A maker of teaching kits wants a four-wheel robot car kit for its schools catalogue. Pupils aged 12 and up build the car with hand tools and program it to drive, look around and avoid obstacles. They then take it apart for the next class. It runs indoors on classroom floors and ramps.

The car must take an Arduino Nano module (43.2 x 17.8 mm, two rows of 15 pins, 2.54 mm pitch, rows 15.24 mm apart). It must be programmable over USB with the wheels held still. The controller and the motor drivers, which pupils burn most often, must be replaceable without soldering.

Pupils will add parts from the maker's construction set, which uses M4 screws on a 10 mm grid, and small modules on M3 screws. Schools want ordinary alkaline cells from any shop and no charger. Changing cells may take one screwdriver.

| Target | Value |
|---|---|
| Volume | 2,000 kits a year |
| Size with leads, in any position | at most 220 long, 200 wide, 150 high (mm) |
| Mass with cells | at most 750 g |
| Payload on top | 0.25 kg |
| Speed on the level, with payload | at least 0.3 m/s |
| Ramp, with payload | start and climb at 10 degrees |
| Turning, with payload | on the spot, until the cells are half used |
| Ground clearance | at least 15 mm |
| Obstacle sensing | 5 cm to 2 m, over at least 150 degrees ahead |
| Supply | 9 V nominal; one set lasts a 45-minute lesson |
| Cost of parts | at most 25 euros a kit |

The designer's answer:

## What the ramp and the turn ask of a wheel

I allow 650 g for the car, so 0.9 kg with payload. Pulling away on the ramp at 0.5 m/s² takes 1.53 N for the slope, 0.45 N to accelerate and about 0.17 N of rolling drag. That is 2.15 N, or 0.018 N m a wheel if four wheels of 33 mm radius share it.

Turning on the spot drags every tyre sideways. With axles 113 mm apart, a track of 149 mm and friction of 0.8, a wheel needs 0.8 x 1.59 N x 56.5/93.5 x 33 mm = 0.025 N m empty, and 0.035 N m with payload. This is the hardest case.

## Which wheels drive, and how it steers

| Option | Result at the limits |
|---|---|
| Two driven wheels, two steered | Cannot turn on the spot |
| Two driven wheels, two castors | 0.036 N m a motor on the ramp, over the 0.02 steady rating |
| Four driven wheels, sides run at different speeds | 0.018 N m on the ramp; no linkage |
| 1:120 gear motors | 80 rpm is 0.28 m/s even unloaded: too slow |
| 1:48 gear motors | 200 rpm is 0.69 m/s unloaded |

I take four bought 1:48 "TT" gear motors and tank steering. Each gives 0.02 N m steadily and 0.045 N m at the 0.6 A its driver allows. A gearbox of our own would not fit the cost aim.

The wheel hangs on the motor's output shaft. Its 2.2 N acts 17.8 mm outside the gearbox, and in a turn 1.4 N drags the tread sideways, 33 mm below the shaft. Together they put about 9 N on the outer bore. Over 5.4 x 8.3 mm that is 0.2 MPa, or 0.01 MPa m/s at 200 rpm where dry acetal bears about 0.1, so no extra bearing is needed.

## Fitting the motors between the axles

The motors lie lengthwise and point inward. Each reaches 53.9 mm from its axle, so two need 107.8 mm; the 113 mm wheelbase leaves 5.2 mm between them. Pointing outward at the same wheelbase, they would span 221 mm, over the limit.

The motor tabs end 13.5 mm below the axles. Wheels of 66 mm leave 19.5 mm to the floor; 50 mm wheels would leave 11.5 mm and fail.

## One bent deck instead of a plate and brackets

A flat acrylic or plywood plate would be light, but it needs four motor brackets with their screws. A steel sheet with both long edges bent down carries the motors on its own tabs, and two bends do it all. The lips between the tabs are 8.5 mm deep and stiffen the edges.

The sheet is 0.8 mm. About 21,700 mm² x 0.8 mm weighs 136 g. At 1.5 mm it would weigh 119 g more and take the car to 769 g, over the limit. The payload's 2.5 N across the 113 mm width gives 71 N mm; on a 60 mm strip weakened by holes (3.5 mm³) that is about 20 MPa.

The deck has 150 holes of 4.5 mm on the 10 mm grid, for M4. Eight 3.5 mm holes near the edges take the small modules.

## Power: six cells under the electronics

A 9 V block battery cannot hold 1.25 A, which the car draws when driving. Six AA cells can. The holder (57.5 mm long) and the carrier board (75 mm) take 132.5 mm end to end, but only about 128 mm lie between the sensor's sweep and the tail, and the payload needs room too. So the board stands over the holder on 25 mm posts. This leaves a strip of deck about 35 mm long, across the full width, for the payload. The price is that the board must come off to change cells.

Fresh cells give 9 - 1.25 x 1.1 = 7.6 V when driving. The L293D drivers lose about 2.1 V, which leaves the motors 5.5 V. A more efficient surface-mounted driver would waste less, but a pupil could not swap it. One L293D has two bridges, and two motors on one bridge would draw 0.8 to 1 A in a turn, over its 0.6 A. So there are two chips and each motor has its own bridge.

Half-used cells give 7.8 - 1.25 x 1.4 = 6.05 V. A plain 7805 regulator needs about 7 V; the LM1085 holds 5 V down to 5.9 V. In a turn 1.9 A pulls the cells to 5.1 V, and a voltage detector holds the drivers off to save the logic; the harder tyres proposed below would cut that draw. A slide switch disables both drivers during programming, and a diode keeps USB power away from the motors and servo.

## Looking around

A fixed sensor sees only a 15 degree cone, so a 9 g servo pans one ultrasonic module through 180 degrees. The servo's ears sit under the deck, which keeps the head low. The beam's axis is still 80.2 mm above the floor, 14 mm over the tyres. Looking sideways, the cone from a transducer's centre falls 9 mm by the tyre's far edge and clears it by 5 mm. From the transducer's lower rim, 8 mm down, it would graze the tread. Before release the pan, 90 degrees a side in the model, must be limited to 75; the whole cone then clears the tyre by about 5 mm. False echoes are still to be tested.

The head weighs about 15 g and turns on a vertical axis, so 0.127 N m is ample: its whole weight 20 mm off the axis would ask 0.003. That torque matters only as the load on the holder's lugs when the head is blocked: 127/18 = 7 N each, or about 14 MPa in ABS that yields near 40.

## Pieces, materials and processes

| Piece | Material | Process | What it asks of the shape |
|---|---|---|---|
| Deck, 1 | steel DC01, 0.8 mm | laser cut, bent, powder-coated | no die to pay for; relief radii beside the tabs |
| Rim, 4 | ABS | injection moulded | one mould makes 8,000 a year; two slides form the tyre's seat |
| Tyre, 4 | natural rubber | pressed and cured | a soft shell that strips off its core |
| Sensor holder, 1 | ABS | injection moulded | draft, and windows for the steel that forms the latches |
| Carrier board, 1 | FR4, 80 x 75 x 1.6 mm | two-layer board, soldered | sockets for the module and drivers |

Motors, servo, rangefinder, controller module, battery holder, posts, plugs and screws are bought.

## Leads

Eight motor leads and three servo leads rise through one 20 x 6 mm slot in the deck and end in push-on plugs. Four loose leads, about 160 mm long, arch from the sensor to the board, so that the head can pan.

## Building and servicing

The board's parts and the motor leads are soldered before the kit is packed.

1. Screw the battery holder and posts to the deck.
2. Offer each motor to its tab from inside; a peg locates it, and two M3 x 25 screws with lock nuts hold it.
3. Push the servo up from below and screw its ears.
4. Plug the drivers and the controller module into the board's sockets. Clamp the battery leads in its terminal, insert the cells, then screw the board down.
5. Fit the horn, the holder and their common screw; press in the rangefinder.
6. Push on the plugs. Stretch the tyres over the rims and push the wheels on.

To change cells, the board's plugs and four screws come off and it tips back on the battery leads.

## Check against the brief

| Target | Verdict |
|---|---|
| Volume | met: no process here needs more than 2,000 a year |
| Length, width | met: 191 mm with the head at its worst angle, 175 mm; the leads as drawn stay inside both |
| Height | to be tested: 105 mm without leads, about 130 mm with their loops |
| Mass | met: about 650 g |
| Payload | met: about 20 MPa in the deck, and 27 MPa in the motor tabs in a turn; DC01 yields at 140 or more, enough even if a hole's edge trebles them |
| Speed | to be tested: 0.4 to 0.5 m/s expected |
| Ramp | met with the present rubber: 0.018 of 0.02 N m |
| Turning with payload | fresh cells: 0.035 of 0.045 N m, for a second or two; half-used cells: missed, at about 0.025 N m. The loaded car must then turn in arcs. Before release the tyres must change to a harder rubber with friction of at most 0.5, which needs 0.035 x 0.5/0.8 = 0.022 N m; the ramp asks only 2.15/8.7 = 0.25. The model doesn't have this change yet: its tyres are still of the present, softer rubber. The loaded turn on half-used cells, the harder tyres' grip on classroom floors and ramps, and whether they still strip off their core and pupils can stretch them over the rims, are to be tested |
| Clearance | met: 19.5 mm |
| Sensing | range and sweep met (2 to 400 cm, 150 degrees with the pan limited); false echoes from the front tyres to be tested |
| Supply | 9 V met; the lesson is to be tested. Driving half the time takes about 0.56 A h |
| Nano module, add-on parts | met: two 15-way sockets, grid and M3 holes |
| USB with wheels still | met, but the rear right motor's leads hang in front of the socket and must be pushed aside |
| Swaps without solder | met: controller and drivers are socketed |
| Cells with one screwdriver | met, but slow |
| Taken apart for the next class | screws, plugs and push fits all come undone; how many rebuilds the crush ribs and lock nuts stand isn't shown. The maker must name a number, and the fits be cycled that often |
| Cost | not costed; bought motors, a deck without a die and one rim mould serve it, but the parts and the moulds' share must be priced before release |

Two weak spots remain. A sideways knock of 15 N at a tread puts 15 x 44 / 3.7 = about 180 MPa into the top of a motor tab, where DC01 may yield from 140; a bent tab can be bent back by hand. A 20 N thumb in the deck's middle gives about 160 MPa by the payload's sum, so the car should be lifted by its edges. Both stay open: the sheet, still 0.8 mm in the model, must grow to 1 mm, which gives about 113 and 103 MPa and adds 34 g.

design.py (build123d, millimetres) builds the pieces and their assembly, and ends with product, the parts list, where each made piece names the folder of its shop programs. Its other words: bodies: what moves as one, the first standing still; joins: how the copies of a body hold; joints: a tree, each at 0 in the pose drawn; holds_by: the pair that keeps a setting, or hand, or load; flexible: thin and springy; couples: gears, screws, belts and cables; rolls: how it runs on the floor; cables: drawn only; order: each copy with the way it comes from, and how far; show: about six seconds of the product at work; along: threaded on before the wire is fixed; carries: the load of its use; yearly: how many are made in a year; spec: the ratings, loads, sizes and flows of such a product; drives: what moves each axis; tools: tool points with their payload. Part 1 of 2:

FILE: design.py
"""Four-wheel robot car kit: a bent, perforated deck on four gear motors, with a panning rangefinder.

x points to the car's left, -y forward, z up from the floor.
"""
import math

from build123d import *


UP = (Align.CENTER, Align.CENTER, Align.MIN)
SIDES = (1, -1)  # left, right
PCB = 1.6

# Wheels
TYRE_R, WHEEL_W, TRACK = 33, 26, 149
FRONT_AXLE, REAR_AXLE = -49, 64
RIM_R, RIM_SEAT_R, RIM_BORE_R = 26.5, 24.7, 23.2
FLANGE_TIP, FLANGE_ROOT = 1.3, 1.7
SPOKES, SPOKE_TOP, SPOKE_T, SPOKE_END_R, SPOKE_TIP_W, STAR_R = 5, 24, 2, 22, 5.6, 10
RIB_T, RIB_H = 1.2, 4.5
DISH_R, DISH_FLOOR_R, DISH_DEPTH = 8.2, 5, 4.5
HUB_R, HUB_OUT, HUB_CORE_R = 4.2, 3.3, 1.7
STAR_BLEND, SPOKE_EDGE_R, PIP_D = 3.5, 0.6, 0.7
SOCKET_DEPTH, SOCKET_PLAY = 7.5, 0.06
CRUSH, CRUSH_R, CRUSH_L = 0.1, 0.25, 2.2  # the ribs' interference across the shaft, their radius and length: about 20 N on and off
TREADS, TREAD_DEPTH, TREAD_GROOVE, TREAD_SLANT, TYRE_WALL = 24, 0.8, 1.6, 3.6, 2
BEAD_STRETCH, FLANGE_GAP = 0.75, 0.2  # only the bead grips: it is moulded 3 % under its seat

# Deck
SHEET, BEND_R = 0.8, 0.8
DECK_L, DECK_W, LIP, TAB_DEPTH, AXLE_DROP = 170, 115, 8.5, 30, 16.5
DECK_Z = TYRE_R + AXLE_DROP
TAB_OUT, TAB_IN = 10, 25  # from the axle, toward the car's end and toward its middle
CORNER_R, LIP_R, NOTCH_R = 3, 6, 1.5
GRID, GRID_D, GRID_COLUMNS, GRID_ROWS, MOUNT_D = 10, 4.5, 11, 17, 3.5
SHAFT_HOLE_D, EAR_HOLE_D = 8, 2.4
MODULE_HOLES = [(52.5, -80), (43, -70), (52.5, -5), (52.5, 80)]  # on each side, for the kit's small modules
SLOT_Y, SLOT_L, SLOT_W = -5, 20, 6
GRID_WEB = 2.8  # least metal between a grid hole and any other opening

# Gear motor, TT size: z runs along the shaft from the face on the tab, the motor lies at -x
BOX_NOSE, BOX_BACK, BOX_W, BOX_T, BOX_WALL = 11.3, -26.3, 22.5, 18.8, 1.2
NECK_END, NECK_T, HOOK_X, LUG_X = -36, 16.7, -30, 14.3
BOLT_X, BOLT_PITCH, PEG_D = -20.5, 17.5, 4
SHAFT_D, SHAFT_FLAT, SHAFT_OUT = 5.4, 3.7, 9
CAN_R, CAN_T, CAN_END, CAP_END, BUSH_END = 10.1, 15.1, -46.8, -51.3, -53
STRAP_W, STRAP_EYE_W, STRAP_T, SLEEVE_T = 8, 11, 0.5, 0.4
LEAD_LEVEL = 19  # the leads run along the motor's inner flat, under the sleeve
TAG_X, TAG_Y, TAG_W, TAG_T, BRUSH_Z = -49, 5.2, 2, 0.3, 3  # the solder tags stand on the end cap's inner flat, beside the strap
CASE_SCREWS = [(-23.6, 5.2), (-23.6, -5.2)]
MODULE, PIN_X, PIN_D = 0.5, -11, 2
STAGES = [(8, 26), (10, 34), (18, 26), (11, 33)]  # pinion and wheel, from the motor on: 47.9 to 1
SHIFT, BACKLASH = 0.3, 0.15  # in modules

# Micro servo: z runs along the output from the ears' underside, the lead leaves at +x
PAN_Y, PAN = -66, 20
SERVO_L, SERVO_W, SERVO_NOSE, SERVO_WALL = 22.8, 12.2, 6.1, 0.8
SERVO_MID = SERVO_NOSE - SERVO_L / 2
EARS_L, EAR_T, EAR_PITCH = 32.3, 2.5, 27.8
SERVO_TOP, COLLAR_TOP, SPLINE_TOP, SERVO_SEAM, SERVO_FLOOR, LEAD_Z = 6.8, 10.8, 13.8, -11, -15.9, -12.4
COLLAR_D, SPLINE_D, SPLINE_TEETH = 11.6, 4.8, 20
SERVO_STAGES = [(0.2, 9, 47), (0.25, 10, 38), (0.3, 8, 32), (0.4, 7, 23)]  # module, pinion, wheel: 261 to 1
SERVO_PIN_X, SERVO_MOTOR_X = -6, -11.6
SERVO_SCREWS = [(SERVO_MID + a * 10.2, b * 4.9) for a in SIDES for b in SIDES]
HORN_TOP, HORN_T, HORN_REACH, HORN_HOLE_X = 15, 1.5, 16, 12
SERVO_Z = DECK_Z - SHEET - EAR_T
EAR_HOLES = [(0, PAN_Y - SERVO_MID + a * EAR_PITCH / 2) for a in SIDES]

# Sensor head: the origin is on the pan axis, under the holder's foot
HOLDER_W, HOLDER_H, HOLDER_T, HOLDER_FRONT, FOOT_L, FOOT_T, HOLDER_DRAFT = 45, 25.5, 2, -9.5, 13.5, 2.5, 1
FOOT_BACK, HOLDER_CORNER_R = HOLDER_FRONT + FOOT_L, 1.5
RISE, TROUGH_W = 3, 7.6  # the foot stands on the horn by a trough and two saddles
SEAT_T, SEAT_W, SCREW_HOLE_D = 1.4, 4.6, 2.4  # for the horn screw
LUG_PITCH, LUG_GAP, LUG_L, LUG_T, LUG_H = 18, 4.8, 1.5, 1.3, 1.4
LATCH_W, LATCH_T, LATCH_BARB, LATCH_PLAY = 3, 0.9, 0.5, 0.3
EYE_D, EYE_L, EYE_PITCH, EYE_Z, EYE_PLAY = 16, 12, 26, 16, 0.4
EYE_CRUSH, EYE_RIB_L = 0.1, 1  # the ribs' interference across a can, and their length: about 15 N in and out
CRYSTAL_L, CRYSTAL_W, CRYSTAL_Z = 10.2, 3.8, 8.8
PIN_NOTCH_W, PIN_NOTCH_H = 11.5, 2.5
SONAR_W, SONAR_H = 45, 20
SONAR_FACE = HOLDER_FRONT + HOLDER_T
SONAR_ROW_Z, SONAR_PIN_Y, SONAR_PLUG_Z = 24.5, SONAR_FACE + 5.4, 27
SONAR_FOOT = EYE_Z - SONAR_H / 2
LATCH_TIP, LATCH_ROOT, LATCH_TOP = SONAR_FACE + PCB + 0.1 - LATCH_PLAY, FOOT_BACK - 1, SONAR_FOOT - LATCH_PLAY
BARB_H = LATCH_PLAY + LATCH_BARB
BARB_WINDOW_H = BARB_H + 0.2

# Battery holder and posts
BAY_Y, POST_X, POST_Y, POST_H, POST_AF = 41, 70, 65, 25, 4.7
CELLS, CELL_PITCH, CELL_D, CELL_L, POLE_D = 6, 14.5, 14.3, 50.3, 5.1  # IEC LR6
CELL_MAX_D, POLE_MAX_D, CELL_PLAY = 14.5, 5.5, 0.2  # the cradles and catches take the largest cell of IEC 60086
TRAY_W, TRAY_L, TRAY_H, TRAY_END, TRAY_FLOOR, TRAY_R = 89.4, 57.5, 16.5, 1.5, 1.3, 6
CONTACT_T, CONTACT_H, CATCH, SPRING_WIRE, LEAD_X = 0.3, 0.9, 0.6, 0.6, 30.5
EYELET_D, EYELET_HEAD_D, EYELET_HEAD_T, EYELET_SINK, TRAY_WINDOW = 2.4, 3.4, 0.3, 0.7, (4.6, 3.6)
PAD_D, PAD_TOP, SINK_D, HEAD_TOP = 7.6, 1.9, 6.5, 1.8  # countersunk pads for ISO 7046 M3: the heads stay 0.8 from the cells
CELL_Z = TRAY_FLOOR + CELL_D / 2
CRADLE_D = CELL_MAX_D + CELL_PLAY
CRADLE_Z, CATCH_Z = TRAY_FLOOR + CRADLE_D / 2, TRAY_FLOOR + (CELL_MAX_D + POLE_MAX_D) / 2 + CELL_PLAY
CELL_ROW = [((k - (CELLS - 1) / 2) * CELL_PITCH, 1 if k % 2 else -1) for k in range(CELLS)]  # x, and the way of the plus end
TRAY_HOLES = [(a * 2 * CELL_PITCH, 0) for a in SIDES]
POSTS = [(a * POST_X / 2, b * POST_Y / 2) for a in SIDES for b in SIDES]

# Carrier board: places are measured from its middle
BOARD_W, BOARD_L, BOARD_R = 80, 75, 4
BOARD_Z = DECK_Z + POST_H
PITCH, PIN, HEADER_H, PIN_TOP, PIN_TAIL = 2.54, 0.64, 2.5, 8.5, 3  # 0.1 inch headers
NANO_AT, NANO_W, NANO_L, NANO_ROWS, NANO_WAYS, SOCKET_H = (-1, -14.2), 17.8, 43.2, 15.24, 15, 8.5
DRIVERS_AT, DIP_ROWS, DIP_WAYS, DIP_SOCKET_H = [(a * 31.3, 0.5) for a in SIDES], 7.62, 8, 4.5
MOTOR_HEADERS_AT = [(a * 32.5, y) for a in SIDES for y in (-24.5, 19.5)]
ANALOG_AT, ANALOG_WAYS, DIGITAL_AT, DIGITAL_WAYS = (19.5, -24), 8, (-19, -20), 12
CAPACITOR_AT, CAPACITOR_D, CAPACITOR_H, CAPACITOR_PITCH = (16.7, 8.3), 8, 12, 3.5
PUSH_AT, PUSH_W, PUSH_H, PUSH_STEM, PUSH_TOP, PUSH_TRAVEL, PUSH_PINS = (20, 20.5), 8.5, 8.2, 3.3, 12.5, 2.5, (2.5, 5)
SLIDE_AT, SLIDE_L, SLIDE_W, SLIDE_H, SLIDE_TRAVEL, SLIDE_PITCH, SLIDE_LUGS = (-28.5, 24.7), 8.6, 4.3, 4.7, 2, 2, 8.2
TERMINAL_AT, TERMINAL_PITCH, TERMINAL_H = (8.7, 29.5), 5, 10
REGULATOR_AT = (-10, 28)
PLUG_H, CRIMP_TOP, WIRE, RIBBON_WIRE = 14, 11, 1.4, 1.3
PIN_SEAT = PIN - 0.04  # a contact or bar grips its pin


def polar(r, angle):
    return r * math.cos(angle), r * math.sin(angle)


def grid(at, pitch_x, pitch_y, columns, rows):
    return [(at[0] + (i - (columns - 1) / 2) * pitch_x, at[1] + (j - (rows - 1) / 2) * pitch_y) for i in range(columns) for j in range(rows)]


def mount_holes():
    return [(a * x, y) for x, y in MODULE_HOLES for a in SIDES] + [(x, BAY_Y + y) for x, y in POSTS + TRAY_HOLES]


def grid_holes():
    """The grid, less the holes that would crowd the servo's seat, the cable slot or a mounting hole."""
    def free(x, y):
        by_servo = abs(x) <= GRID and EAR_HOLES[1][1] < y < EAR_HOLES[0][1] or x == 0 and min(abs(y - v) for _, v in EAR_HOLES) < 0.8 * GRID
        by_slot = abs(x) <= SLOT_L / 2 and abs(y - SLOT_Y) < GRID
        return not by_servo and not by_slot and all(math.dist((x, y), p) > (GRID_D + MOUNT_D) / 2 + GRID_WEB for p in mount_holes())
    return [p for p in grid((0, 0), GRID, GRID, GRID_COLUMNS, GRID_ROWS) if free(*p)]


AXLES = [(FRONT_AXLE, 1), (REAR_AXLE, -1)]  # y, and the way to the car's middle
TABS = [sorted((y - way * TAB_OUT, y + way * TAB_IN)) for y, way in AXLES]
TAB_HOLES = [  # y, depth under the deck's top, diameter: the TT gear motor's shaft, peg and screws
    hole for y, way in AXLES for hole in [(y, AXLE_DROP, SHAFT_HOLE_D), (y - way * PIN_X, AXLE_DROP, GRID_D),
                                          *[(y - way * BOLT_X, AXLE_DROP + a * BOLT_PITCH / 2, MOUNT_D) for a in SIDES]]]
SERVO_WINDOW = (SERVO_W + 0.5, SERVO_L + 0.5)
BOARD_HOLES = {  # drill: places
    3.2: POSTS,
    1.5: grid(SLIDE_AT, SLIDE_LUGS, 0, 2, 1),
    1.3: grid(TERMINAL_AT, TERMINAL_PITCH, 0, 2, 1),
    1.0: grid(NANO_AT, NANO_ROWS, PITCH, 2, NANO_WAYS) + grid(ANALOG_AT, PITCH, PITCH, 3, ANALOG_WAYS) + grid(DIGITAL_AT, PITCH, PITCH, 3, DIGITAL_WAYS)
    + [p for at in MOTOR_HEADERS_AT for p in grid(at, PITCH, 0, 2, 1)],
    0.9: grid(PUSH_AT, *PUSH_PINS, 3, 2),
    0.8: [p for at in DRIVERS_AT for p in grid(at, DIP_ROWS, PITCH, 2, DIP_WAYS)] + grid(CAPACITOR_AT, CAPACITOR_PITCH, 0, 2, 1) + grid(SLIDE_AT, SLIDE_PITCH, 0, 3, 1),
}


# ---------------------------------------------------------------- made pieces

def make_deck():
    """The top face lies on z = 0."""
    with BuildPart() as deck:
        with BuildSketch(Plane.XZ) as channel:
            Rectangle(DECK_W, TAB_DEPTH, align=(Align.CENTER, Align.MAX))
            fillet(channel.vertices().group_by(Axis.Y)[-1], BEND_R + SHEET)
            with Locations((0, -SHEET)):
                RectangleRounded(DECK_W - 2 * SHEET, 2 * TAB_DEPTH, BEND_R, align=(Align.CENTER, Align.MAX), mode=Mode.SUBTRACT)
        extrude(amount=DECK_L / 2, both=True)
        with BuildSketch(Plane.YZ) as side:
            with Locations((0, -LIP)):
                Rectangle(DECK_L, 2 * LIP, align=(Align.CENTER, Align.MIN))
            for start, end in TABS:
                with Locations((start, -TAB_DEPTH)):
                    Rectangle(end - start, TAB_DEPTH, align=(Align.MIN, Align.MIN))
            fillet([v for v in side.vertices() if abs(v.Y + LIP) < 0.1 and abs(v.X) < DECK_L / 2 - 1], NOTCH_R)
            fillet([v for v in side.vertices() if v.Y < 0 and abs(v.X) > DECK_L / 2 - 0.1], LIP_R)
            fillet(side.vertices().group_by(Axis.Y)[0], CORNER_R)
            for y, depth, d in TAB_HOLES:
                with Locations((y, -depth)):
                    Circle(d / 2, mode=Mode.SUBTRACT)
        extrude(amount=DECK_W, both=True, mode=Mode.INTERSECT)
        with BuildSketch():
            for places, d in ((grid_holes(), GRID_D), (mount_holes(), MOUNT_D), (EAR_HOLES, EAR_HOLE_D)):
                with Locations(*places):
                    Circle(d / 2)
            with Locations((0, PAN_Y - SERVO_MID)):
                Rectangle(*SERVO_WINDOW)  # for a 9 g micro servo
            with Locations((0, SLOT_Y)):
                SlotOverall(SLOT_L, SLOT_W)  # the motor and servo leads come up here
        extrude(amount=-SHEET, mode=Mode.SUBTRACT)
    return deck.part


def two_flats(d, across):
    with BuildSketch() as section:
        Circle(d / 2)
        Rectangle(2 * d, across, mode=Mode.INTERSECT)
    return section.sketch


def make_rim():
    """The axis is z; the face toward the car lies on z = 0."""
    under, floor = SPOKE_TOP - SPOKE_T, SPOKE_TOP - DISH_DEPTH
    with BuildPart() as spokes:
        with BuildSketch(Plane.XY.offset(under)) as star:
            root_x, root_y = polar(STAR_R, math.pi / SPOKES)
            with PolarLocations(0, SPOKES):
                Polygon((0, 0), (root_x, -root_y), (RIM_BORE_R, -SPOKE_TIP_W / 2), (RIM_BORE_R, SPOKE_TIP_W / 2), (root_x, root_y), align=None)
            fillet([v for v in star.vertices() if abs(math.hypot(v.X, v.Y) - STAR_R) < 0.1], STAR_BLEND)
        extrude(amount=SPOKE_T)
        fillet([e for e in spokes.edges().group_by(Axis.Z)[-1] if math.hypot(e.center().X, e.center().Y) < SPOKE_END_R], SPOKE_EDGE_R)
    with BuildPart() as rim:
        with BuildSketch(Plane.XZ) as barrel:
            Polygon((RIM_BORE_R, 0), (RIM_R, 0), (RIM_R, FLANGE_TIP), (RIM_SEAT_R, FLANGE_ROOT), (RIM_SEAT_R, WHEEL_W - FLANGE_ROOT), (RIM_R, WHEEL_W - FLANGE_TIP),
                    (RIM_R, WHEEL_W), (RIM_SEAT_R - 0.4, WHEEL_W), (RIM_SEAT_R - 0.9, WHEEL_W - 0.8), (SPOKE_END_R + 0.5, WHEEL_W - 1),
                    (SPOKE_END_R, under), (SPOKE_END_R + 0.7, under), align=None)
            fillet(barrel.vertices().group_by(Axis.Y)[-1] + [v for v in barrel.vertices() if abs(v.X - RIM_SEAT_R) < 0.01], 0.5)
        revolve(axis=Axis.Z)
        add(spokes.part)
        with BuildSketch(Plane.XY.offset(under)):
            with PolarLocations((HUB_R + RIM_BORE_R + 0.5) / 2, SPOKES):
                Rectangle(RIM_BORE_R + 0.5 - HUB_R, RIB_T)  # a rib behind each spoke
        extrude(amount=-RIB_H, taper=1)
        with BuildSketch(Plane.XZ) as hub:
            Polygon((0, -HUB_OUT), (HUB_R, -HUB_OUT), (HUB_R + 0.2, floor - 1.7), (DISH_FLOOR_R + 1.6, floor - 1.7), (DISH_R + 1.4, under), (0, under), align=None)
            fillet(hub.vertices().group_by(Axis.Y)[1], 0.8)
        revolve(axis=Axis.Z)
        with BuildSketch(Plane.XZ):
            with BuildLine():
                Polyline((DISH_R, SPOKE_TOP), (0, SPOKE_TOP), (0, floor + 0.5), (DISH_FLOOR_R - 0.8, floor + 0.5), (DISH_FLOOR_R - 0.5, floor), (DISH_FLOOR_R + 0.4, floor))
                RadiusArc((DISH_FLOOR_R + 0.4, floor), (DISH_R, SPOKE_TOP), -7)
            make_face()
        revolve(axis=Axis.Z, mode=Mode.SUBTRACT)
        with Locations((0, 0, SPOKE_TOP)), PolarLocations(16, SPOKES):
            Cone(0.4, 0.7, 0.3, align=(Align.CENTER, Align.CENTER, Align.MAX), mode=Mode.SUBTRACT)  # dimples
        with Locations((0, 0, floor)), PolarLocations(DISH_FLOOR_R, SPOKES, start_angle=180 / SPOKES):
            Cone(PIP_D / 2, PIP_D / 2 - 0.1, 0.5, align=UP)  # pips round the hub's cap
        # socket for the TT gear motor's shaft, 5.4 with flats 3.7 apart; the shaft's end stops on its floor
        socket = Plane.XY.offset(-HUB_OUT) * two_flats(SHAFT_D + SOCKET_PLAY, SHAFT_FLAT + SOCKET_PLAY)
        extrude(socket, amount=SOCKET_DEPTH, mode=Mode.SUBTRACT)
        chamfer(rim.faces().sort_by(Axis.Z)[0].inner_wires()[0].edges(), 0.4)
        ribs = grid((0, 0), SHAFT_D - CRUSH + 2 * CRUSH_R, 0, 2, 1) + grid((0, 0), 0, SHAFT_FLAT - CRUSH + 2 * CRUSH_R, 1, 2)
        with Locations(*[(x, y, SOCKET_DEPTH - HUB_OUT - CRUSH_L) for x, y in ribs]):  # four short crush ribs keep the wheel on
            Cylinder(CRUSH_R, CRUSH_L + 0.5, align=UP)
            Cone(CRUSH_R / 2, CRUSH_R, 1, align=(Align.CENTER, Align.CENTER, Align.MAX))
        with Locations((0, 0, SOCKET_DEPTH - HUB_OUT)):
            Cone(HUB_CORE_R, HUB_CORE_R - 0.1, floor - 1.5 + HUB_OUT - SOCKET_DEPTH, align=UP, mode=Mode.SUBTRACT)
    return rim.part


def make_tyre():
    """The axis is z; the middle of the tread lies on z = 0."""
    half, base, bead = WHEEL_W / 2, TYRE_R - TREAD_DEPTH, RIM_SEAT_R - BEAD_STRETCH
    inner, shoulder, wall_r, lip = base - TYRE_WALL, 6.9, TYRE_R - 3.4, RIM_R + FLANGE_GAP
    with BuildPart() as band:  # the tread's surface, from which the blocks are cut
        with BuildSketch(Plane.XZ):
            with BuildLine():
                Line((TYRE_R, -shoulder), (TYRE_R, shoulder))
                for a in SIDES:
                    RadiusArc((TYRE_R, a * shoulder), (wall_r + 0.7, a * (half - 0.2)), -a * 8.6)
                    Polyline((wall_r + 0.7, a * (half - 0.2)), (wall_r, a * (half - 0.6)), (inner + 0.4, a * (shoulder + 3)), (inner + 0.7, 0))
            make_face()
        revolve(axis=Axis.Z)
    step, groove = 2 * math.pi * base / TREADS, TREAD_GROOVE
    long, slant = (step - groove) / 2, TREAD_SLANT / 2
    with BuildPart() as blocks:  # one pitch of one side: a slanted block and a shoulder block
        with BuildSketch(Plane.YZ.offset(RIM_R)):
            Polygon((-long - slant, groove / 2), (long - slant, groove / 2), (long + slant, shoulder - 0.5), (slant - long, shoulder - 0.5), align=None)
            with Locations((slant, 0)):
                Polygon((-long, shoulder + 0.5), (long, shoulder + 0.5), (long, 9.8), (long - 1, 10.2), (long - 1, half), (1 - long, half), (1 - long, 10.2), (-long, 9.8), align=None)
        extrude(amount=TYRE_R)
        add(band.part, rotation=(0, 0, 180), mode=Mode.INTERSECT)
    other_side = mirror(blocks.part, Plane.XY)
    with BuildPart() as tyre:
        with BuildSketch(Plane.XZ):
            with BuildLine():
                Line((base, -shoulder), (base, shoulder))
                Line((inner, -shoulder), (inner, shoulder))
                for a in SIDES:
                    RadiusArc((base, a * shoulder), (wall_r, a * half), -a * 9.2)
                    Polyline((wall_r, a * half), (lip, a * (half - 0.2)), (lip, a * (half - FLANGE_TIP)), (bead, a * (half - FLANGE_ROOT)),
                             (bead, a * (half - FLANGE_ROOT - TYRE_WALL)), (inner - 2, a * (half - 2.5)))  # the bead, behind the rim's flange
                    RadiusArc((inner - 2, a * (half - 2.5)), (inner, a * shoulder), a * 3.5)
            make_face()
        revolve(axis=Axis.Z)
        with PolarLocations(0, TREADS):
            add(blocks.part)
        with PolarLocations(0, TREADS, start_angle=180 / TREADS):
            add(other_side)
    return tyre.part


def sonar_plane(y):
    return Plane.XZ.offset(-y)


def screw_channel():
    """The room for the horn screw's head, open to the rear."""
    with BuildSketch() as channel:
        Circle(SEAT_W / 2)
        Trapezoid(SEAT_W, FOOT_L, 90 + HOLDER_DRAFT, align=(Align.CENTER, Align.MIN))
    return Plane.XY.offset(SEAT_T - RISE) * channel.sketch


def make_sensor_holder():
    lean = (FOOT_L - HOLDER_T) * math.tan(math.radians(HOLDER_DRAFT))
    tip, root, top = LATCH_TIP, LATCH_ROOT, LATCH_TOP
    with BuildPart() as latch:  # springs up behind the rangefinder's lower edge; its face slopes 45 degrees, so a pull frees it
        with BuildSketch(Plane.YZ):
            with BuildLine() as arm:
                Polyline((root, 0), (FOOT_BACK, 0), (FOOT_BACK, top), (tip + BARB_H + 2.4, top), (tip + BARB_H + 0.5, top + BARB_H), (tip + BARB_H, top + BARB_H),
                         (tip, top), (tip, top - LATCH_T), (root, top - LATCH_T), close=True)
                fillet([v for v in arm.vertices() if v.X > root - 0.1 and v.Y > FOOT_T], 0.5)
            make_face()
        extrude(amount=LATCH_W / 2, both=True)
        with BuildSketch(), Locations((0, SONAR_FACE)):
            Trapezoid(LATCH_W, FOOT_L, 90 - HOLDER_DRAFT, align=(Align.CENTER, Align.MIN))
        extrude(amount=HOLDER_H, mode=Mode.INTERSECT)
    with BuildPart() as foot:
        for y, width in ((SONAR_FACE, HOLDER_W), (FOOT_BACK, HOLDER_W - 2 * lean)):
            with BuildSketch(sonar_plane(y)) as section:
                Rectangle(width, SONAR_FOOT - 1, align=(Align.CENTER, Align.MIN))
                fillet(section.vertices().group_by(Axis.Y)[0], HOLDER_CORNER_R)
        loft(ruled=True)
        with BuildSketch(), Locations((0, FOOT_BACK)):
            RectangleRounded(HOLDER_W + 2 * lean, 2 * FOOT_L, 3.5, align=(Align.CENTER, Align.MAX))
        extrude(amount=SONAR_FOOT, both=True, mode=Mode.INTERSECT)
    with BuildPart() as holder:
        with BuildSketch(sonar_plane(SONAR_FACE)) as plate:
            Rectangle(HOLDER_W, HOLDER_H, align=(Align.CENTER, Align.MIN))
            with Locations((0, HOLDER_H)):
                Rectangle(PIN_NOTCH_W, 2 * PIN_NOTCH_H, mode=Mode.SUBTRACT)  # clears the header's solder joints
            fillet([v for v in plate.vertices() if v.Y > HOLDER_H / 2], 0.8)
            fillet(plate.vertices().group_by(Axis.Y)[0], HOLDER_CORNER_R)
            with Locations((0, EYE_Z)), GridLocations(EYE_PITCH, 0, 2, 1):
                Circle((EYE_D + EYE_PLAY) / 2, mode=Mode.SUBTRACT)  # for the HC-SR04's cans
            with Locations((0, CRYSTAL_Z)):
                RectangleRounded(CRYSTAL_L + 1, CRYSTAL_W + 0.8, 1.2, mode=Mode.SUBTRACT)
            with Locations((0, top + BARB_H / 2)), GridLocations(EYE_PITCH, 0, 2, 1):
                Rectangle(LATCH_W, BARB_WINDOW_H, mode=Mode.SUBTRACT)  # under each can, a window for the steel that forms a barb
        extrude(amount=HOLDER_T)
        chamfer([e for e in holder.faces().sort_by(Axis.Y)[-1].edges().filter_by(GeomType.CIRCLE) if e.radius > EYE_D / 4], 0.3)
        # crush ribs above and below each can only, so that the cans' pitch may stray
        with Locations(sonar_plane(HOLDER_FRONT + EYE_RIB_L)), Locations((0, EYE_Z)), GridLocations(EYE_PITCH, EYE_D - EYE_CRUSH + 2 * CRUSH_R, 2, 2):
            Cylinder(CRUSH_R, EYE_RIB_L, align=UP)
            Cone(CRUSH_R / 2, CRUSH_R, 0.5, align=(Align.CENTER, Align.CENTER, Align.MAX))
        add(foot.part)
        with BuildSketch(Plane.YZ) as above:  # the foot's top, with draft and a round root
            Polygon((SONAR_FACE, FOOT_T + lean), (FOOT_BACK, FOOT_T), (FOOT_BACK, SONAR_FOOT), (SONAR_FACE, SONAR_FOOT), align=None)
            fillet(above.vertices().group_by(Axis.X)[0].sort_by(Axis.Y)[0], 0.5)
        extrude(amount=HOLDER_W, both=True, mode=Mode.SUBTRACT)
        # one screw clamps the trough's floor and the horn to the servo's output; a driver passes behind the rangefinder's unplugged pins
        with BuildSketch():
            Circle(TROUGH_W / 2)
            Rectangle(TROUGH_W, FOOT_BACK, align=(Align.CENTER, Align.MIN))
        extrude(amount=-RISE, taper=HOLDER_DRAFT)
        extrude(screw_channel(), amount=RISE + FOOT_T, mode=Mode.SUBTRACT)
        with Locations((0, 0, -RISE)):
            Cylinder(SCREW_HOLE_D / 2, SEAT_T, align=UP, mode=Mode.SUBTRACT)
        # two saddles bear on the horn's arms, and their lugs carry its torque
        with BuildSketch(), GridLocations(LUG_PITCH, 0, 2, 1):
            RectangleRounded(LUG_L, LUG_GAP + 2 * LUG_T, 0.3)
        extrude(amount=-RISE - LUG_H, taper=HOLDER_DRAFT)
        with Locations((0, 0, -RISE)):
            Box(HOLDER_W, LUG_GAP, LUG_H, align=(Align.CENTER, Align.CENTER, Align.MAX), mode=Mode.SUBTRACT)
        # a latch under each eye, over a window for its core
        with Locations(*grid((0, SONAR_FACE), EYE_PITCH, 0, 2, 1)):
            Box(LATCH_W, root - SONAR_FACE, SONAR_FOOT, align=(Align.CENTER, Align.MIN, Align.MIN), mode=Mode.SUBTRACT)
        with GridLocations(EYE_PITCH, 0, 2, 1):
            add(latch.part)
    return holder.part


def make_carrier_board():
    with BuildPart() as board:
        with BuildSketch():
            RectangleRounded(BOARD_W, BOARD_L, BOARD_R)
            for drill, places in BOARD_HOLES.items():
                with Locations(*places):
                    Circle(drill / 2, mode=Mode.SUBTRACT)
        extrude(amount=PCB)
    return board.part


# ---------------------------------------------------------------- gear motor (bought)

def gear_outline(module, teeth, shift, bore, first):
    """Involute teeth of 20 degrees; the first tooth points to the angle first."""
    pressure, pitch = math.radians(20), module * teeth / 2
    base, tip, root = pitch * math.cos(pressure), pitch + module * (0.9 + shift), pitch - module * (1.2 - shift)
    thick = module * (math.pi / 2 + 2 * shift * math.tan(pressure) - BACKLASH)

    def half(r):
        roll = math.acos(min(1, base / r))
        return thick / (2 * pitch) + math.tan(pressure) - pressure - math.tan(roll) + roll

    low = max(base, root)
    radii, edges = (low, (2 * low + tip) / 3, tip), []
    for k in range(teeth):
        mid, following = (math.radians(first) + 2 * math.pi * n / teeth for n in (k, k + 1))
        for a in SIDES:
            edges.append(Edge.make_three_point_arc(*[polar(r, mid + a * half(r)) for r in radii]))
            if low > root:
                edges.append(Edge.make_line(polar(root, mid + a * half(low)), polar(low, mid + a * half(low))))
        edges.append(Edge.make_line(polar(tip, mid - half(tip)), polar(tip, mid + half(tip))))
        edges.append(Edge.make_line(polar(root, mid + half(low)), polar(root, following - half(low))))
    face = Face(Wire(edges), [Wire.make_circle(bore / 2)])
    return face if face.normal_at().Z > 0 else -face


def toothed(module, teeth, shift, bore, z, gap_at=None, tooth_at=0):
    """A gear's outline at the height z, with a tooth or a gap turned toward its mate."""
    return Pos(0, 0, z) * gear_outline(module, teeth, shift, bore, tooth_at if gap_at is None else gap_at + 180 / teeth)


def motor_plane(x):
    return Plane.YZ.offset(x).shift_origin((x, 0, BOX_T / 2))


def gearbox_shell(inner):
    """The housing, parted at the motor's axis: the half on the tab, or the inner one."""
    with BuildPart() as shell:
        with Locations(((BOX_NOSE + BOX_BACK) / 2, 0, 0)):
            Box(BOX_NOSE - BOX_BACK, BOX_W, BOX_T, align=UP)
        fillet(shell.edges().filter_by(Axis.Z).group_by(Axis.X)[-1], 5)
        chamfer(shell.faces().sort_by(Axis.Z)[-1].edges() + shell.faces().sort_by(Axis.Z)[0].edges(), 0.4)
        extrude(motor_plane(BOX_BACK) * two_flats(BOX_W - 0.2, NECK_T), amount=NECK_END - BOX_BACK)
        with Locations((HOOK_X, 0, BOX_T / 2)):
            Box(3, 4, BOX_T - 0.1)  # hooks for the strap
        extrude(motor_plane(BOX_BACK) * two_flats(2 * CAN_R, CAN_T), amount=NECK_END - BOX_BACK, mode=Mode.SUBTRACT)
        with BuildSketch(Plane.XY.offset(BOX_WALL)):  # the gears' room
            with Locations((BOX_NOSE - BOX_WALL, 0)):
                RectangleRounded(BOX_NOSE - BOX_WALL - BOLT_X + 0.5, BOX_W - 2 * BOX_WALL, 3.8, align=(Align.MAX, Align.CENTER))
            with Locations((BOLT_X, 0)), GridLocations(0, BOLT_PITCH, 1, 2):
                Circle(2.7, mode=Mode.SUBTRACT)
        extrude(amount=BOX_T - 2 * BOX_WALL, mode=Mode.SUBTRACT)
        with BuildSketch(motor_plane(BOX_BACK)):
            Circle(3.05)  # the motor's pilot and pinion pass here
        extrude(amount=BOLT_X - BOX_BACK, mode=Mode.SUBTRACT)
        Cylinder(3.45, 8.3, align=UP)  # long bearing on the wheel's side
        with Locations((PIN_X, 0, -2)):
            Cylinder(PEG_D / 2, 7.4, align=UP)  # locating peg outside, the pin's seat inside
        with Locations((PIN_X, 0, BOX_T / 2)):
            Cylinder(PIN_D / 2, BOX_T - 1, mode=Mode.SUBTRACT)
        with BuildSketch(Plane.XY.offset(BOX_T / 2 - 3)):
            with Locations((LUG_X - 1.5, 0)):
                SlotCenterToCenter(3, 5.4)
            with Locations((LUG_X, 0)):
                Circle(1.5, mode=Mode.SUBTRACT)
        extrude(amount=3)  # front lug
        Cylinder(SHAFT_D / 2 + 0.05, 3 * BOX_T, mode=Mode.SUBTRACT)
        with Locations((BOLT_X, 0)), GridLocations(0, BOLT_PITCH, 1, 2):
            Cylinder(1.55, 3 * BOX_T, mode=Mode.SUBTRACT)
        with Locations(*[(x, y, BOX_T) for x, y in CASE_SCREWS]):
            CounterBoreHole(1, 2, BOX_T / 2 - 3, BOX_T - 4)
        split(bisect_by=Plane.XY.offset(BOX_T / 2), keep=Keep.TOP if inner else Keep.BOTTOM)
    return shell.part


def make_gearbox_outer_shell():
    return gearbox_shell(False)


def make_gearbox_inner_shell():
    return gearbox_shell(True)


def make_gearbox_screw():
    return pan_screw(2, 8, 3.6, 1.4)


def make_gear_pin():
    with BuildPart() as pin:
        with Locations((0, 0, BOX_T / 2)):
            Cylinder(PIN_D / 2, BOX_T - 1)
        chamfer(pin.edges().filter_by(GeomType.CIRCLE), 0.2)
    return pin.part


def make_crown_gear():
    pinion, teeth = STAGES[0]
    datum, ring = BOX_T / 2 - MODULE * (pinion / 2 + SHIFT), MODULE * teeth / 2
    root, tip = datum - 1.25 * MODULE, datum + 0.9 * MODULE
    with BuildPart() as crown:
        with Locations((0, 0, 5.5)):
            Cylinder(ring + 0.8, root - 5.5, align=UP)
            Cylinder(PIN_D / 2 + 0.04, root, align=UP, mode=Mode.SUBTRACT)
        with BuildSketch(*[Plane(Rot(0, 0, 360 * k / teeth) * Plane.YZ.offset(ring - 0.3).location) for k in range(teeth)]):
            Polygon((-0.52, root), (0.52, root), (0.12, tip), (-0.12, tip), align=None)
        extrude(amount=1)
        extrude(toothed(MODULE, STAGES[1][0], SHIFT, PIN_D + 0.08, root), amount=12.1 - root)
    return crown.part


def make_idler_gear():  # runs loose on the output shaft
    with BuildPart() as idler:
        extrude(toothed(MODULE, STAGES[1][1], -SHIFT, SHAFT_D + 0.1, 8.4, gap_at=180), amount=2.5)
        extrude(toothed(MODULE, STAGES[2][0], 0, SHAFT_D + 0.1, 10.9, gap_at=180), amount=3.6)
    return idler.part


def make_cluster_gear():
    with BuildPart() as cluster:
        extrude(toothed(MODULE, STAGES[2][1], 0, PIN_D + 0.08, 12.2), amount=2.1)
        extrude(toothed(MODULE, STAGES[3][0], SHIFT, PIN_D + 0.08, 14.3), amount=3.2)
    return cluster.part


def make_output_shaft():
    with BuildPart() as shaft:
        with Locations((0, 0, BOX_T / 2)):
            Cylinder(SHAFT_D / 2, BOX_T + 2 * SHAFT_OUT)
            chamfer(shaft.edges().filter_by(GeomType.CIRCLE), 0.3)
            with Locations(*[(0, a * (SHAFT_FLAT + SHAFT_D) / 2, b * (BOX_T / 2 + SHAFT_OUT)) for a in SIDES for b in SIDES]):
                Box(SHAFT_D, SHAFT_D, 2 * SHAFT_OUT - 2, mode=Mode.SUBTRACT)  # two flats at each end
        extrude(toothed(MODULE, STAGES[3][1], -SHIFT, 2, 14.6, gap_at=180), amount=2.9)
    return shaft.part


def make_motor_can():
    with BuildPart() as can:
        extrude(motor_plane(BOX_BACK) * two_flats(2 * CAN_R, CAN_T), amount=CAN_END - BOX_BACK)
        extrude(motor_plane(BOX_BACK - 0.5) * two_flats(2 * CAN_R - 1, CAN_T - 1), amount=CAN_END - BOX_BACK, mode=Mode.SUBTRACT)
        with Locations(motor_plane(BOX_BACK)):
            Cylinder(3, 1.6, align=UP)  # front bush
            Cylinder(1.03, 6, mode=Mode.SUBTRACT)
    return can.part


def make_motor_magnets():
    with BuildPart() as magnets:
        with BuildSketch(motor_plane(-29)):
            add(two_flats(2 * CAN_R - 1, CAN_T - 1))
            Circle(6.8, mode=Mode.SUBTRACT)
            Rectangle(8, CAN_T, mode=Mode.SUBTRACT)
        extrude(amount=-13)
    return magnets.part


def make_motor_end_cap():
    with BuildPart() as cap:
        extrude(motor_plane(CAN_END) * two_flats(2 * CAN_R, CAN_T), amount=CAP_END - CAN_END)
        extrude(motor_plane(CAN_END) * two_flats(2 * CAN_R - 3, CAN_T - 3), amount=CAP_END + 1 - CAN_END, mode=Mode.SUBTRACT)
        with Locations(motor_plane(BUSH_END)):
            Cylinder(3.5, CAP_END - BUSH_END, align=UP)  # rear bush
            Cylinder(1.03, 8, mode=Mode.SUBTRACT)
        with Locations((TAG_X, 0, BOX_T / 2 + BRUSH_Z)), GridLocations(0, 2 * TAG_Y, 1, 2):
            Box(TAG_T, TAG_W, CAN_T, align=UP, mode=Mode.SUBTRACT)  # slots for the tags
    return cap.part


def make_motor_brushes():  # each with its solder tag
    with BuildPart() as brushes:
        for a in SIDES:
            with Locations((TAG_X, a * TAG_Y, BOX_T / 2 + BRUSH_Z)):
                Box(TAG_T, TAG_W, LEAD_LEVEL + WIRE / 2 - BOX_T / 2 - BRUSH_Z, align=UP)
            with Locations((TAG_X, a * 2.05, BOX_T / 2 + BRUSH_Z)):
                Box(1.6, 3, TAG_T, align=(Align.CENTER, Align.MIN if a > 0 else Align.MAX, Align.CENTER))
                Box(1.6, 0.2, 5, align=(Align.CENTER, Align.MIN if a > 0 else Align.MAX, Align.MAX))
    return brushes.part


def make_motor_rotor():  # the axis is z, measured as the gearbox's x
    with BuildPart() as rotor:
        with BuildSketch(Plane.XY.offset(-40)):
            Circle(6.4)
            Circle(5.4, mode=Mode.SUBTRACT)
            with PolarLocations(5.9, 3, start_angle=60):
                Rectangle(2, 1.8, mode=Mode.SUBTRACT)
            with PolarLocations(2.9, 3):
                Rectangle(5.8, 1.8)
            Circle(2)
        extrude(amount=9)
        with Locations((0, 0, BUSH_END + 0.3)):
            Cylinder(1, 36, align=UP)
    return rotor.part


def make_motor_winding():  # three coils and the commutator
    with BuildPart() as winding:
        with Locations((0, 0, -35.5)), PolarLocations(3.4, 3):
            Box(2.6, 4.8, 12)
            Box(3, 1.8, 9, mode=Mode.SUBTRACT)
        with Locations((0, 0, CAP_END + 1.2)):
            Cylinder(2, 8.5, align=UP)
        with Locations((0, 0, -42)):
            Cylinder(3.2, 1.2)
        Cylinder(1, -2 * BUSH_END, mode=Mode.SUBTRACT)
    return winding.part


def make_motor_pinion():
    with BuildPart() as pinion:
        extrude(toothed(MODULE, STAGES[0][0], SHIFT, 2, BOLT_X, gap_at=-90), amount=3.8)
    return pinion.part


def make_motor_strap():
    with BuildPart() as strap:
        for grow, mode in ((STRAP_T, Mode.ADD), (0, Mode.SUBTRACT)):
            with BuildSketch(Plane.XZ) as loop:
                with Locations((BOX_BACK - 0.7, BOX_T / 2)):
                    Rectangle(BOX_BACK - 0.7 - BUSH_END + grow, NECK_T + 2 * grow, align=(Align.MAX, Align.CENTER))
                fillet(loop.vertices().group_by(Axis.X)[0], 2.5 + grow)
            extrude(amount=STRAP_EYE_W / 2, both=True, mode=mode)
        with BuildSketch():  # a band with a wide eye at each end
            Rectangle(STRAP_T - BUSH_END, STRAP_W, align=(Align.MAX, Align.CENTER))
            with Locations((BOX_BACK - 0.7, 0)):
                RectangleRounded(8, STRAP_EYE_W, 1.5, align=(Align.MAX, Align.CENTER))
        extrude(amount=BOX_T, mode=Mode.INTERSECT)
        with Locations((HOOK_X + 0.5, 0, BOX_T / 2)):
            Box(4, 4.6, 2 * BOX_T, mode=Mode.SUBTRACT)  # windows that catch the hooks
    return strap.part


def make_motor_sleeve():
    with BuildPart() as inside:
        extrude(motor_plane(NECK_END) * two_flats(2 * CAN_R, NECK_T + 2 * STRAP_T), amount=BUSH_END - STRAP_T - NECK_END)
        fillet(inside.faces().sort_by(Axis.X)[0].edges(), 2)
    with BuildPart() as sleeve:
        outside = two_flats(2 * (CAN_R + SLEEVE_T), NECK_T + 2 * (STRAP_T + SLEEVE_T))
        extrude(motor_plane(NECK_END) * outside, amount=BUSH_END - STRAP_T - SLEEVE_T - NECK_END)
        fillet(sleeve.faces().sort_by(Axis.X)[0].edges(), 2 + SLEEVE_T)
        for grow, mode in ((SLEEVE_T, Mode.ADD), (0, Mode.SUBTRACT)):  # it grips both leads, and shuts each tag and its solder in a pocket
            with BuildSketch(motor_plane(NECK_END)), Locations((0, LEAD_LEVEL - BOX_T / 2 - WIRE)), GridLocations(2 * TAG_Y, 0, 2, 1):
                SlotCenterToCenter(2 * WIRE, WIRE + 2 * grow, rotation=90)
            extrude(amount=TAG_X - NECK_END, mode=mode)
            with Locations((TAG_X + 0.5, 0, LEAD_LEVEL + WIRE / 2 + 0.1 + grow)), GridLocations(0, 2 * TAG_Y, 1, 2):
                Box(3 + 2 * grow, TAG_W + 0.4 + 2 * grow, 5, align=(Align.CENTER, Align.CENTER, Align.MAX), mode=mode)
        add(inside.part, mode=Mode.SUBTRACT)
        with Locations(motor_plane(BUSH_END)):
            Cylinder(6.6, 4, mode=Mode.SUBTRACT)  # the open, shrunk end
    return sleeve.part


# ---------------------------------------------------------------- micro servo (bought)

def servo_case(low, high, room_low, room_high):
    """A length of the case's wall, with the columns for its four screws."""
    with BuildPart() as case:
        with BuildSketch(Plane.XY.offset(low)), Locations((SERVO_MID, 0)):
            RectangleRounded(SERVO_L, SERVO_W, 0.6)
        extrude(amount=high - low)
        with BuildSketch(Plane.XY.offset(room_low)):
            with Locations((SERVO_MID, 0)):
                Rectangle(SERVO_L - 2 * SERVO_WALL, SERVO_W - 2 * SERVO_WALL)
            with Locations(*SERVO_SCREWS):
                Circle(1.2, mode=Mode.SUBTRACT)
        extrude(amount=room_high - room_low, mode=Mode.SUBTRACT)
        with Locations(*[(x, y, SERVO_FLOOR) for x, y in SERVO_SCREWS]):
            Cylinder(0.55, 4 - SERVO_FLOOR, align=UP, mode=Mode.SUBTRACT)
    return case.part


def make_servo_cap():
    with BuildPart() as cap:
        add(servo_case(0, SERVO_TOP, 0, SERVO_TOP - SERVO_WALL))
        with BuildSketch(), Locations((SERVO_MID, 0)):
            RectangleRounded(EARS_L, SERVO_W, 1)
            Rectangle(SERVO_L - SERVO_WALL, SERVO_W - SERVO_WALL, mode=Mode.SUBTRACT)
            with GridLocations(EAR_PITCH, 0, 2, 1):
                Circle(1.1, mode=Mode.SUBTRACT)
        extrude(amount=EAR_T)
        for wall, low, high, mode in ((0, SERVO_TOP, COLLAR_TOP, Mode.ADD), (0.7, SERVO_TOP - 1, COLLAR_TOP - 1.1, Mode.SUBTRACT)):
            with BuildSketch(Plane.XY.offset(low)):
                Circle(COLLAR_D / 2 - wall)
                with Locations((SERVO_PIN_X, 0)):
                    Circle(2.8 - wall)
            extrude(amount=high - low, mode=mode)
        with Locations((0, 0, COLLAR_TOP)):
            Hole(SPLINE_D / 2 + 0.05, 2)
        with Locations((SERVO_PIN_X, 0, SERVO_TOP)):
            Cylinder(0.5, 3.6, align=UP, mode=Mode.SUBTRACT)
    return cap.part


def make_servo_body():
    with BuildPart() as body:
        add(servo_case(SERVO_SEAM, 0, SERVO_SEAM, -SERVO_WALL))
        for x, r in ((0, 0.65), (SERVO_PIN_X, 0.5), (SERVO_MOTOR_X, 1.5)):
            with Locations((x, 0, 0)):
                Hole(r, SERVO_WALL)
    return body.part


def make_servo_base():
    with BuildPart() as base:
        add(servo_case(SERVO_FLOOR, SERVO_SEAM, SERVO_FLOOR + SERVO_WALL, SERVO_SEAM))
        with Locations((SERVO_NOSE, 0, LEAD_Z)):
            Box(3, 4.6, 1.8, mode=Mode.SUBTRACT)  # where the lead comes out
    return base.part


def make_servo_screw():
    return pan_screw(1.1, 18, 2, 0.6)


def make_servo_motor():
    with BuildPart() as motor:
        extrude(Pos(0, 0, -SERVO_WALL) * Rot(0, 0, 90) * two_flats(9.6, 8), amount=-12)
        with Locations((0, 0, -SERVO_WALL)):
            Cylinder(1.5, SERVO_WALL, align=UP)
        Hole(0.43, 11)
    return motor.part


def make_servo_pinion():  # on the motor's shaft
    module, teeth, _ = SERVO_STAGES[0]
    with BuildPart() as pinion:
        extrude(toothed(module, teeth, SHIFT, 0.8, 0.1, gap_at=0), amount=1.3)
        with Locations((0, 0, -10.9)):
            Cylinder(0.4, 12.3, align=UP)
    return pinion.part


def servo_gear(stage, bore, low, wheel_top, top, wheel_turn, pinion_turn):
    """The wheel of one stage with the pinion of the next."""
    (module, _, wheel), (next_module, pinion, _) = SERVO_STAGES[stage:stage + 2]
    with BuildPart() as gear:
        extrude(toothed(module, wheel, -SHIFT, bore, low, **wheel_turn), amount=wheel_top - low)
        extrude(toothed(next_module, pinion, SHIFT, bore, wheel_top, **pinion_turn), amount=top - wheel_top)
    return gear.part


def make_servo_first_gear():
    return servo_gear(0, 1.06, 0.1, 1.2, 3.4, {"tooth_at": 180}, {"tooth_at": 0})


def make_servo_second_gear():
    return servo_gear(1, 1.26, 1.4, 2.8, 6.2, {"gap_at": 180}, {"gap_at": 180})


def make_servo_third_gear():
    return servo_gear(2, 1.06, 3.5, 5.5, 9.6, {"tooth_at": 0}, {"tooth_at": 0})


def make_servo_pin():
    with BuildPart() as pin:
        with Locations((0, 0, -SERVO_WALL)):
            Cylinder(0.5, SERVO_TOP + 3.6 + SERVO_WALL, align=UP)
    return pin.part


def spline_outline():
    with BuildSketch() as spline:
        Polygon(*[polar(SPLINE_D / 2 - 0.25 * (k % 2), math.pi * k / SPLINE_TEETH) for k in range(2 * SPLINE_TEETH)], align=None)
    return spline.sketch


def make_servo_output():
    module, _, teeth = SERVO_STAGES[-1]
    with BuildPart() as output:
        extrude(toothed(module, teeth, -SHIFT, 1.2, 6.3, gap_at=180), amount=3.3)
        with Locations((0, 0, 9)):
            Cylinder(SPLINE_D / 2, COLLAR_TOP + 0.4 - 9, align=UP)
        extrude(Plane.XY.offset(COLLAR_TOP) * spline_outline(), amount=SPLINE_TOP - COLLAR_TOP)
        with Locations((0, 0, SPLINE_TOP)):
            Hole(1, 4)
    return output.part


def make_servo_spindle():  # the potentiometer's shaft and wiper
    with BuildPart() as spindle:
        with Locations((0, 0, -3.4)):
            Cylinder(0.6, 12.4, align=UP)
            Cylinder(3, 0.6, align=UP)
    return spindle.part


def make_servo_potentiometer():
    with BuildPart() as pot:
        with Locations((0, 0, -5)):
            Cylinder(4.5, 5 - SERVO_WALL, align=UP)
        with Locations((0, 0, -3.5)):
            Cylinder(3.4, 0.8, align=UP, mode=Mode.SUBTRACT)
            Cylinder(0.65, 3, align=UP, mode=Mode.SUBTRACT)
        with Locations((2.5, 0, SERVO_SEAM + 0.2)), GridLocations(0, 2.5, 1, 3):
            Box(0.3, 0.8, -5.2 - SERVO_SEAM, align=UP)
    return pot.part


def make_servo_board():
    with BuildPart() as board:
        with Locations((-1.8, 0, SERVO_SEAM - 0.6)):
            Box(10.4, 9.4, 0.8, align=UP)
        with Locations((-2.5, 0, SERVO_SEAM + 0.2)):
            Box(4, 5, 1.5, align=UP)
        with Locations((2.4, 0, LEAD_Z + 0.1)), GridLocations(0, RIBBON_WIRE, 1, 3):
            Box(1.6, 1, 0.7, align=UP)  # the lead's solder joints
    return board.part


def make_servo_horn():
    with BuildPart() as horn:
        with Locations((0, 0, COLLAR_TOP + 0.5)):
            Cylinder(3.6, HORN_TOP - COLLAR_TOP - 0.5, align=UP)
        with BuildSketch(Plane.XY.offset(HORN_TOP - HORN_T)):
            Polygon((-HORN_REACH + 2, -2), (0, -2.8), (HORN_REACH - 2, -2), (HORN_REACH - 2, 2), (0, 2.8), (-HORN_REACH + 2, 2), align=None)
            with GridLocations(2 * HORN_REACH - 4, 0, 2, 1):
                Circle(2)
            with Locations(*[(a * (HORN_HOLE_X - 3 * k), 0) for a in SIDES for k in range(3)]):
                Circle(0.6, mode=Mode.SUBTRACT)
        extrude(amount=HORN_T)
        extrude(Plane.XY.offset(COLLAR_TOP) * spline_outline(), amount=SPLINE_TOP - COLLAR_TOP, mode=Mode.SUBTRACT)
        with Locations((0, 0, HORN_TOP)):
            Hole(1.1, 2)
    return horn.part

# ---------------------------------------------------------------- rangefinder (bought), in the head's coordinates

def make_rangefinder_board():
    with BuildPart() as board:
        with BuildSketch(sonar_plane(SONAR_FACE)), Locations((0, EYE_Z)):
            Rectangle(SONAR_W, SONAR_H)
            with GridLocations(SONAR_W - 3.5, SONAR_H - 3.5, 2, 2):
                Circle(0.9, mode=Mode.SUBTRACT)
            with Locations((0, SONAR_ROW_Z - EYE_Z)), GridLocations(PITCH, 0, 4, 1):
                Circle(0.5, mode=Mode.SUBTRACT)
        extrude(amount=-PCB)
    return board.part


def make_transducer_can():
    with BuildPart() as can:
        Cylinder(EYE_D / 2, EYE_L, align=UP)
        fillet(can.edges().sort_by(Axis.Z)[-1], 0.6)
        with Locations((0, 0, 2)):
            Cylinder(EYE_D / 2 - 1.5, EYE_L, align=UP, mode=Mode.SUBTRACT)
            Cylinder(1.5, 4, align=UP)  # the piezo plate and its cone
        with Locations((0, 0, 6)):
            Cylinder(4.5, 0.5, align=UP)
            Cone(1, 3.5, 2.5, align=UP)
    return can.part


def make_transducer_mesh():
    with BuildPart() as mesh:
        with Locations((0, 0, 2)):
            Cylinder(EYE_D / 2 - 1.5, EYE_L - 2.6, align=UP)
            Cylinder(EYE_D / 2 - 1.9, EYE_L - 2.9, align=UP, mode=Mode.SUBTRACT)
    return mesh.part


def make_rangefinder_crystal():
    with BuildPart() as crystal:
        with BuildSketch(sonar_plane(SONAR_FACE)), Locations((0, CRYSTAL_Z)):
            SlotOverall(CRYSTAL_L, CRYSTAL_W)
        extrude(amount=3.5)
        fillet(crystal.faces().sort_by(Axis.Y)[0].edges(), 0.4)
    return crystal.part


def make_rangefinder_chips():  # three chips and the header's bar, on the back
    with BuildPart() as chips:
        with BuildSketch(sonar_plane(SONAR_FACE + PCB)), Locations((0, EYE_Z - 1)), GridLocations(15, 0, 3, 1):
            Rectangle(4, 8.7)
        extrude(amount=-1.5)
        with BuildSketch(sonar_plane(SONAR_FACE + PCB)), Locations((0, SONAR_ROW_Z)):
            Rectangle(4 * PITCH, HEADER_H)
            with GridLocations(PITCH, 0, 4, 1):
                Rectangle(PIN, PIN, mode=Mode.SUBTRACT)
        extrude(amount=-HEADER_H)
    return chips.part


def make_rangefinder_pins():
    with BuildPart() as pins:
        with Locations((0, 0, SONAR_ROW_Z)), GridLocations(PITCH, 0, 4, 1):
            with Locations((0, SONAR_FACE - 1.4, 0)):
                Box(PIN, SONAR_PIN_Y - SONAR_FACE + 1.4, PIN, align=(Align.CENTER, Align.MIN, Align.CENTER))
            with Locations((0, SONAR_PIN_Y, -PIN / 2)):
                Box(PIN, PIN, PIN_TOP + PIN / 2, align=UP)
            with Locations(sonar_plane(SONAR_FACE).location):
                Cone(0.9, 0.5, 0.9, align=UP)  # solder
    return pins.part


# ---------------------------------------------------------------- battery holder, cells and fasteners (bought)

TRAY_WALL_Y = TRAY_L / 2 - TRAY_END
EYELETS = [(x, -way) for x, way in CELL_ROW] + [(CELL_ROW[-1][0], 1)]  # one under each spring, and the plus end's


def make_battery_tray():
    with BuildPart() as tray:
        with BuildSketch(Plane.XZ) as end:
            Rectangle(TRAY_W, TRAY_H, align=(Align.CENTER, Align.MIN))
            fillet(end.vertices().group_by(Axis.Y)[-1], TRAY_R)
        extrude(amount=TRAY_L / 2, both=True)
        fillet([e for e in tray.edges() if abs(e.center().Y) > TRAY_L / 2 - 0.1 and e.center().Z > 0.1], 0.7)
        with BuildSketch(Plane.XZ):  # a cradle for each cell
            with Locations(*[(x, CRADLE_Z) for x, _ in CELL_ROW]):
                Circle(CRADLE_D / 2)
            with Locations((0, CELL_Z - 2)):
                Rectangle((CELLS - 1) * CELL_PITCH, TRAY_H, align=(Align.CENTER, Align.MIN))
            with Locations((0, CRADLE_Z)):
                Rectangle((CELLS - 1) * CELL_PITCH + CRADLE_D, TRAY_H, align=(Align.CENTER, Align.MIN))
        extrude(amount=TRAY_WALL_Y, both=True, mode=Mode.SUBTRACT)
        with BuildSketch(Plane.XY.offset(TRAY_FLOOR)):  # the cradles are two ribs
            Rectangle((CELLS - 1) * CELL_PITCH, 2 * TRAY_WALL_Y)
            with GridLocations(0, TRAY_WALL_Y, 1, 2):
                Rectangle(TRAY_W, 3, mode=Mode.SUBTRACT)
        extrude(amount=TRAY_H, mode=Mode.SUBTRACT)
        for x, way in CELL_ROW:
            with BuildSketch(Plane.YZ.offset(x)), Locations((way * TRAY_WALL_Y, CATCH_Z)):
                Polygon(*[(-way * y, z) for y, z in ((0, 0), (CONTACT_H + CATCH, 0), (CONTACT_H + CATCH, 0.5), (0, 3))][::-way], align=None)
            extrude(amount=1.5, both=True)  # the spring pushes the plus pole under this catch
        with Locations(*TRAY_HOLES):
            Cylinder(PAD_D / 2, PAD_TOP, align=UP)
            with Locations((0, 0, PAD_TOP)):
                Cone(0, SINK_D / 2, SINK_D / 2, align=(Align.CENTER, Align.CENTER, Align.MAX), mode=Mode.SUBTRACT)
            Cylinder(1.6, PAD_TOP, align=UP, mode=Mode.SUBTRACT)
        with Locations(*[Location((x, way * TRAY_L / 2, CELL_Z), (90, 0, 0)) for x, way in EYELETS]):
            Cylinder(EYELET_D / 2, 2 * TRAY_END, mode=Mode.SUBTRACT)
            Cylinder(EYELET_HEAD_D / 2 + 0.5, 2 * EYELET_SINK, mode=Mode.SUBTRACT)  # the live eyelets lie sunk, so a post can only meet the wall
        with Locations(*[Location((a * LEAD_X, TRAY_L / 2, CELL_Z), (90, 0, 0)) for a in SIDES]):
            Cylinder(0.9, 2 * TRAY_END, mode=Mode.SUBTRACT)  # for the leads
        with Locations((0, -TRAY_L / 2, CELL_Z)), GridLocations(2 * CELL_PITCH, 0, 3, 1):
            Box(TRAY_WINDOW[0], 2 * TRAY_END, TRAY_WINDOW[1], mode=Mode.SUBTRACT)
    return tray.part


def on_wall(x, way):
    """A place on the inside of the tray's front (-1) or rear (1) wall, with z toward the cell."""
    return Location((x, way * TRAY_WALL_Y, CELL_Z), (90 * way, 0, 0))


def make_battery_spring():
    height = 2 * TRAY_WALL_Y - CONTACT_H - CELL_L - CONTACT_T - SPRING_WIRE / 2
    coil = Helix(pitch=height / 2.5, height=height, radius=4.2, cone_angle=-math.degrees(math.atan(2 / height)), center=(0, 0, SPRING_WIRE / 2))
    with BuildPart() as spring:
        with BuildSketch(Plane(coil @ 0, x_dir=(coil % 0).cross(Vector(0, 0, 1)), z_dir=coil % 0)):
            RegularPolygon(SPRING_WIRE / 2, 8)
        sweep(path=coil, is_frenet=True)
    return spring.part


def make_battery_contacts():
    """Seats for the springs, riveted on by eyelets, and links with a boss for the next cell's plus pole."""
    with BuildPart() as contacts:
        for k, (x, way) in enumerate(CELL_ROW):
            with Locations(on_wall(x, -way)):
                Cylinder(4.6, CONTACT_T, align=UP)
            with Locations(on_wall(x, way)):
                Box(9, POLE_D - 0.2, CONTACT_T, align=UP)
                Cylinder(2.2, CONTACT_H, align=UP)
            if k < CELLS - 1:
                with Locations(on_wall(x + CELL_PITCH / 2, way)):
                    Box(CELL_PITCH, 1.2, CONTACT_T, align=UP)  # to the next cell's spring
        with Locations(*[on_wall(a * (LEAD_X + 1), 1) for a in SIDES]):
            Box(4, 2.4, CONTACT_T, align=UP)  # tags for the leads
        length = TRAY_END - EYELET_SINK + EYELET_HEAD_T
        with Locations(*[on_wall(x, way) * Pos(0, 0, -length) for x, way in EYELETS]):
            Cylinder(EYELET_D / 2, length, align=UP)
            Cylinder(EYELET_HEAD_D / 2, EYELET_HEAD_T, align=UP)
            Cylinder(0.95, length, align=UP, mode=Mode.SUBTRACT)
    return contacts.part


def make_cell():
    with BuildPart() as cell:
        Cylinder(CELL_D / 2, CELL_L - 1.2, align=UP)
        chamfer(cell.edges().filter_by(GeomType.CIRCLE), 0.4)
        Cylinder(POLE_D / 2, CELL_L, align=UP)
    return cell.part


def make_post():
    with BuildPart() as post:
        Cylinder(0.59 * POST_AF, POST_H, align=UP)
        chamfer(post.edges().filter_by(GeomType.CIRCLE), 0.4)
        with BuildSketch():
            RegularPolygon(POST_AF / 2, 6, major_radius=False)
        extrude(amount=POST_H, mode=Mode.INTERSECT)
        with Locations((0, 0, 0), (0, 0, POST_H - 8)):
            Cylinder(1.5, 8, align=UP, mode=Mode.SUBTRACT)
    return post.part


def pan_screw(d, length, head_d, head_h):
    """A cross-recessed pan head screw."""
    tip_r, tip_l = 0.38 * d, 0.12 * d
    with BuildPart() as screw:
        with BuildSketch(Plane.XZ):
            with BuildLine():
                Polyline((0.28 * head_d, head_h), (0, head_h), (0, -length), (tip_r, -length), (d / 2, tip_l - length), (d / 2, 0), (head_d / 2, 0), (head_d / 2, 0.42 * head_h))
                RadiusArc((head_d / 2, 0.42 * head_h), (0.28 * head_d, head_h), -0.8 * head_h)
            make_face()
        revolve(axis=Axis.Z)
        with BuildSketch(Plane.XZ, Plane.YZ):
            Polygon((-0.08 * head_d, 0.3 * head_h), (0.08 * head_d, 0.3 * head_h), (0.26 * head_d, head_h), (-0.26 * head_d, head_h), align=None)
        extrude(amount=0.06 * head_d, both=True, mode=Mode.SUBTRACT)
    return screw.part


def make_motor_screw():
    return pan_screw(3, 25, 5.6, 2.4)


def make_short_screw():
    return pan_screw(3, 6, 5.6, 2.4)
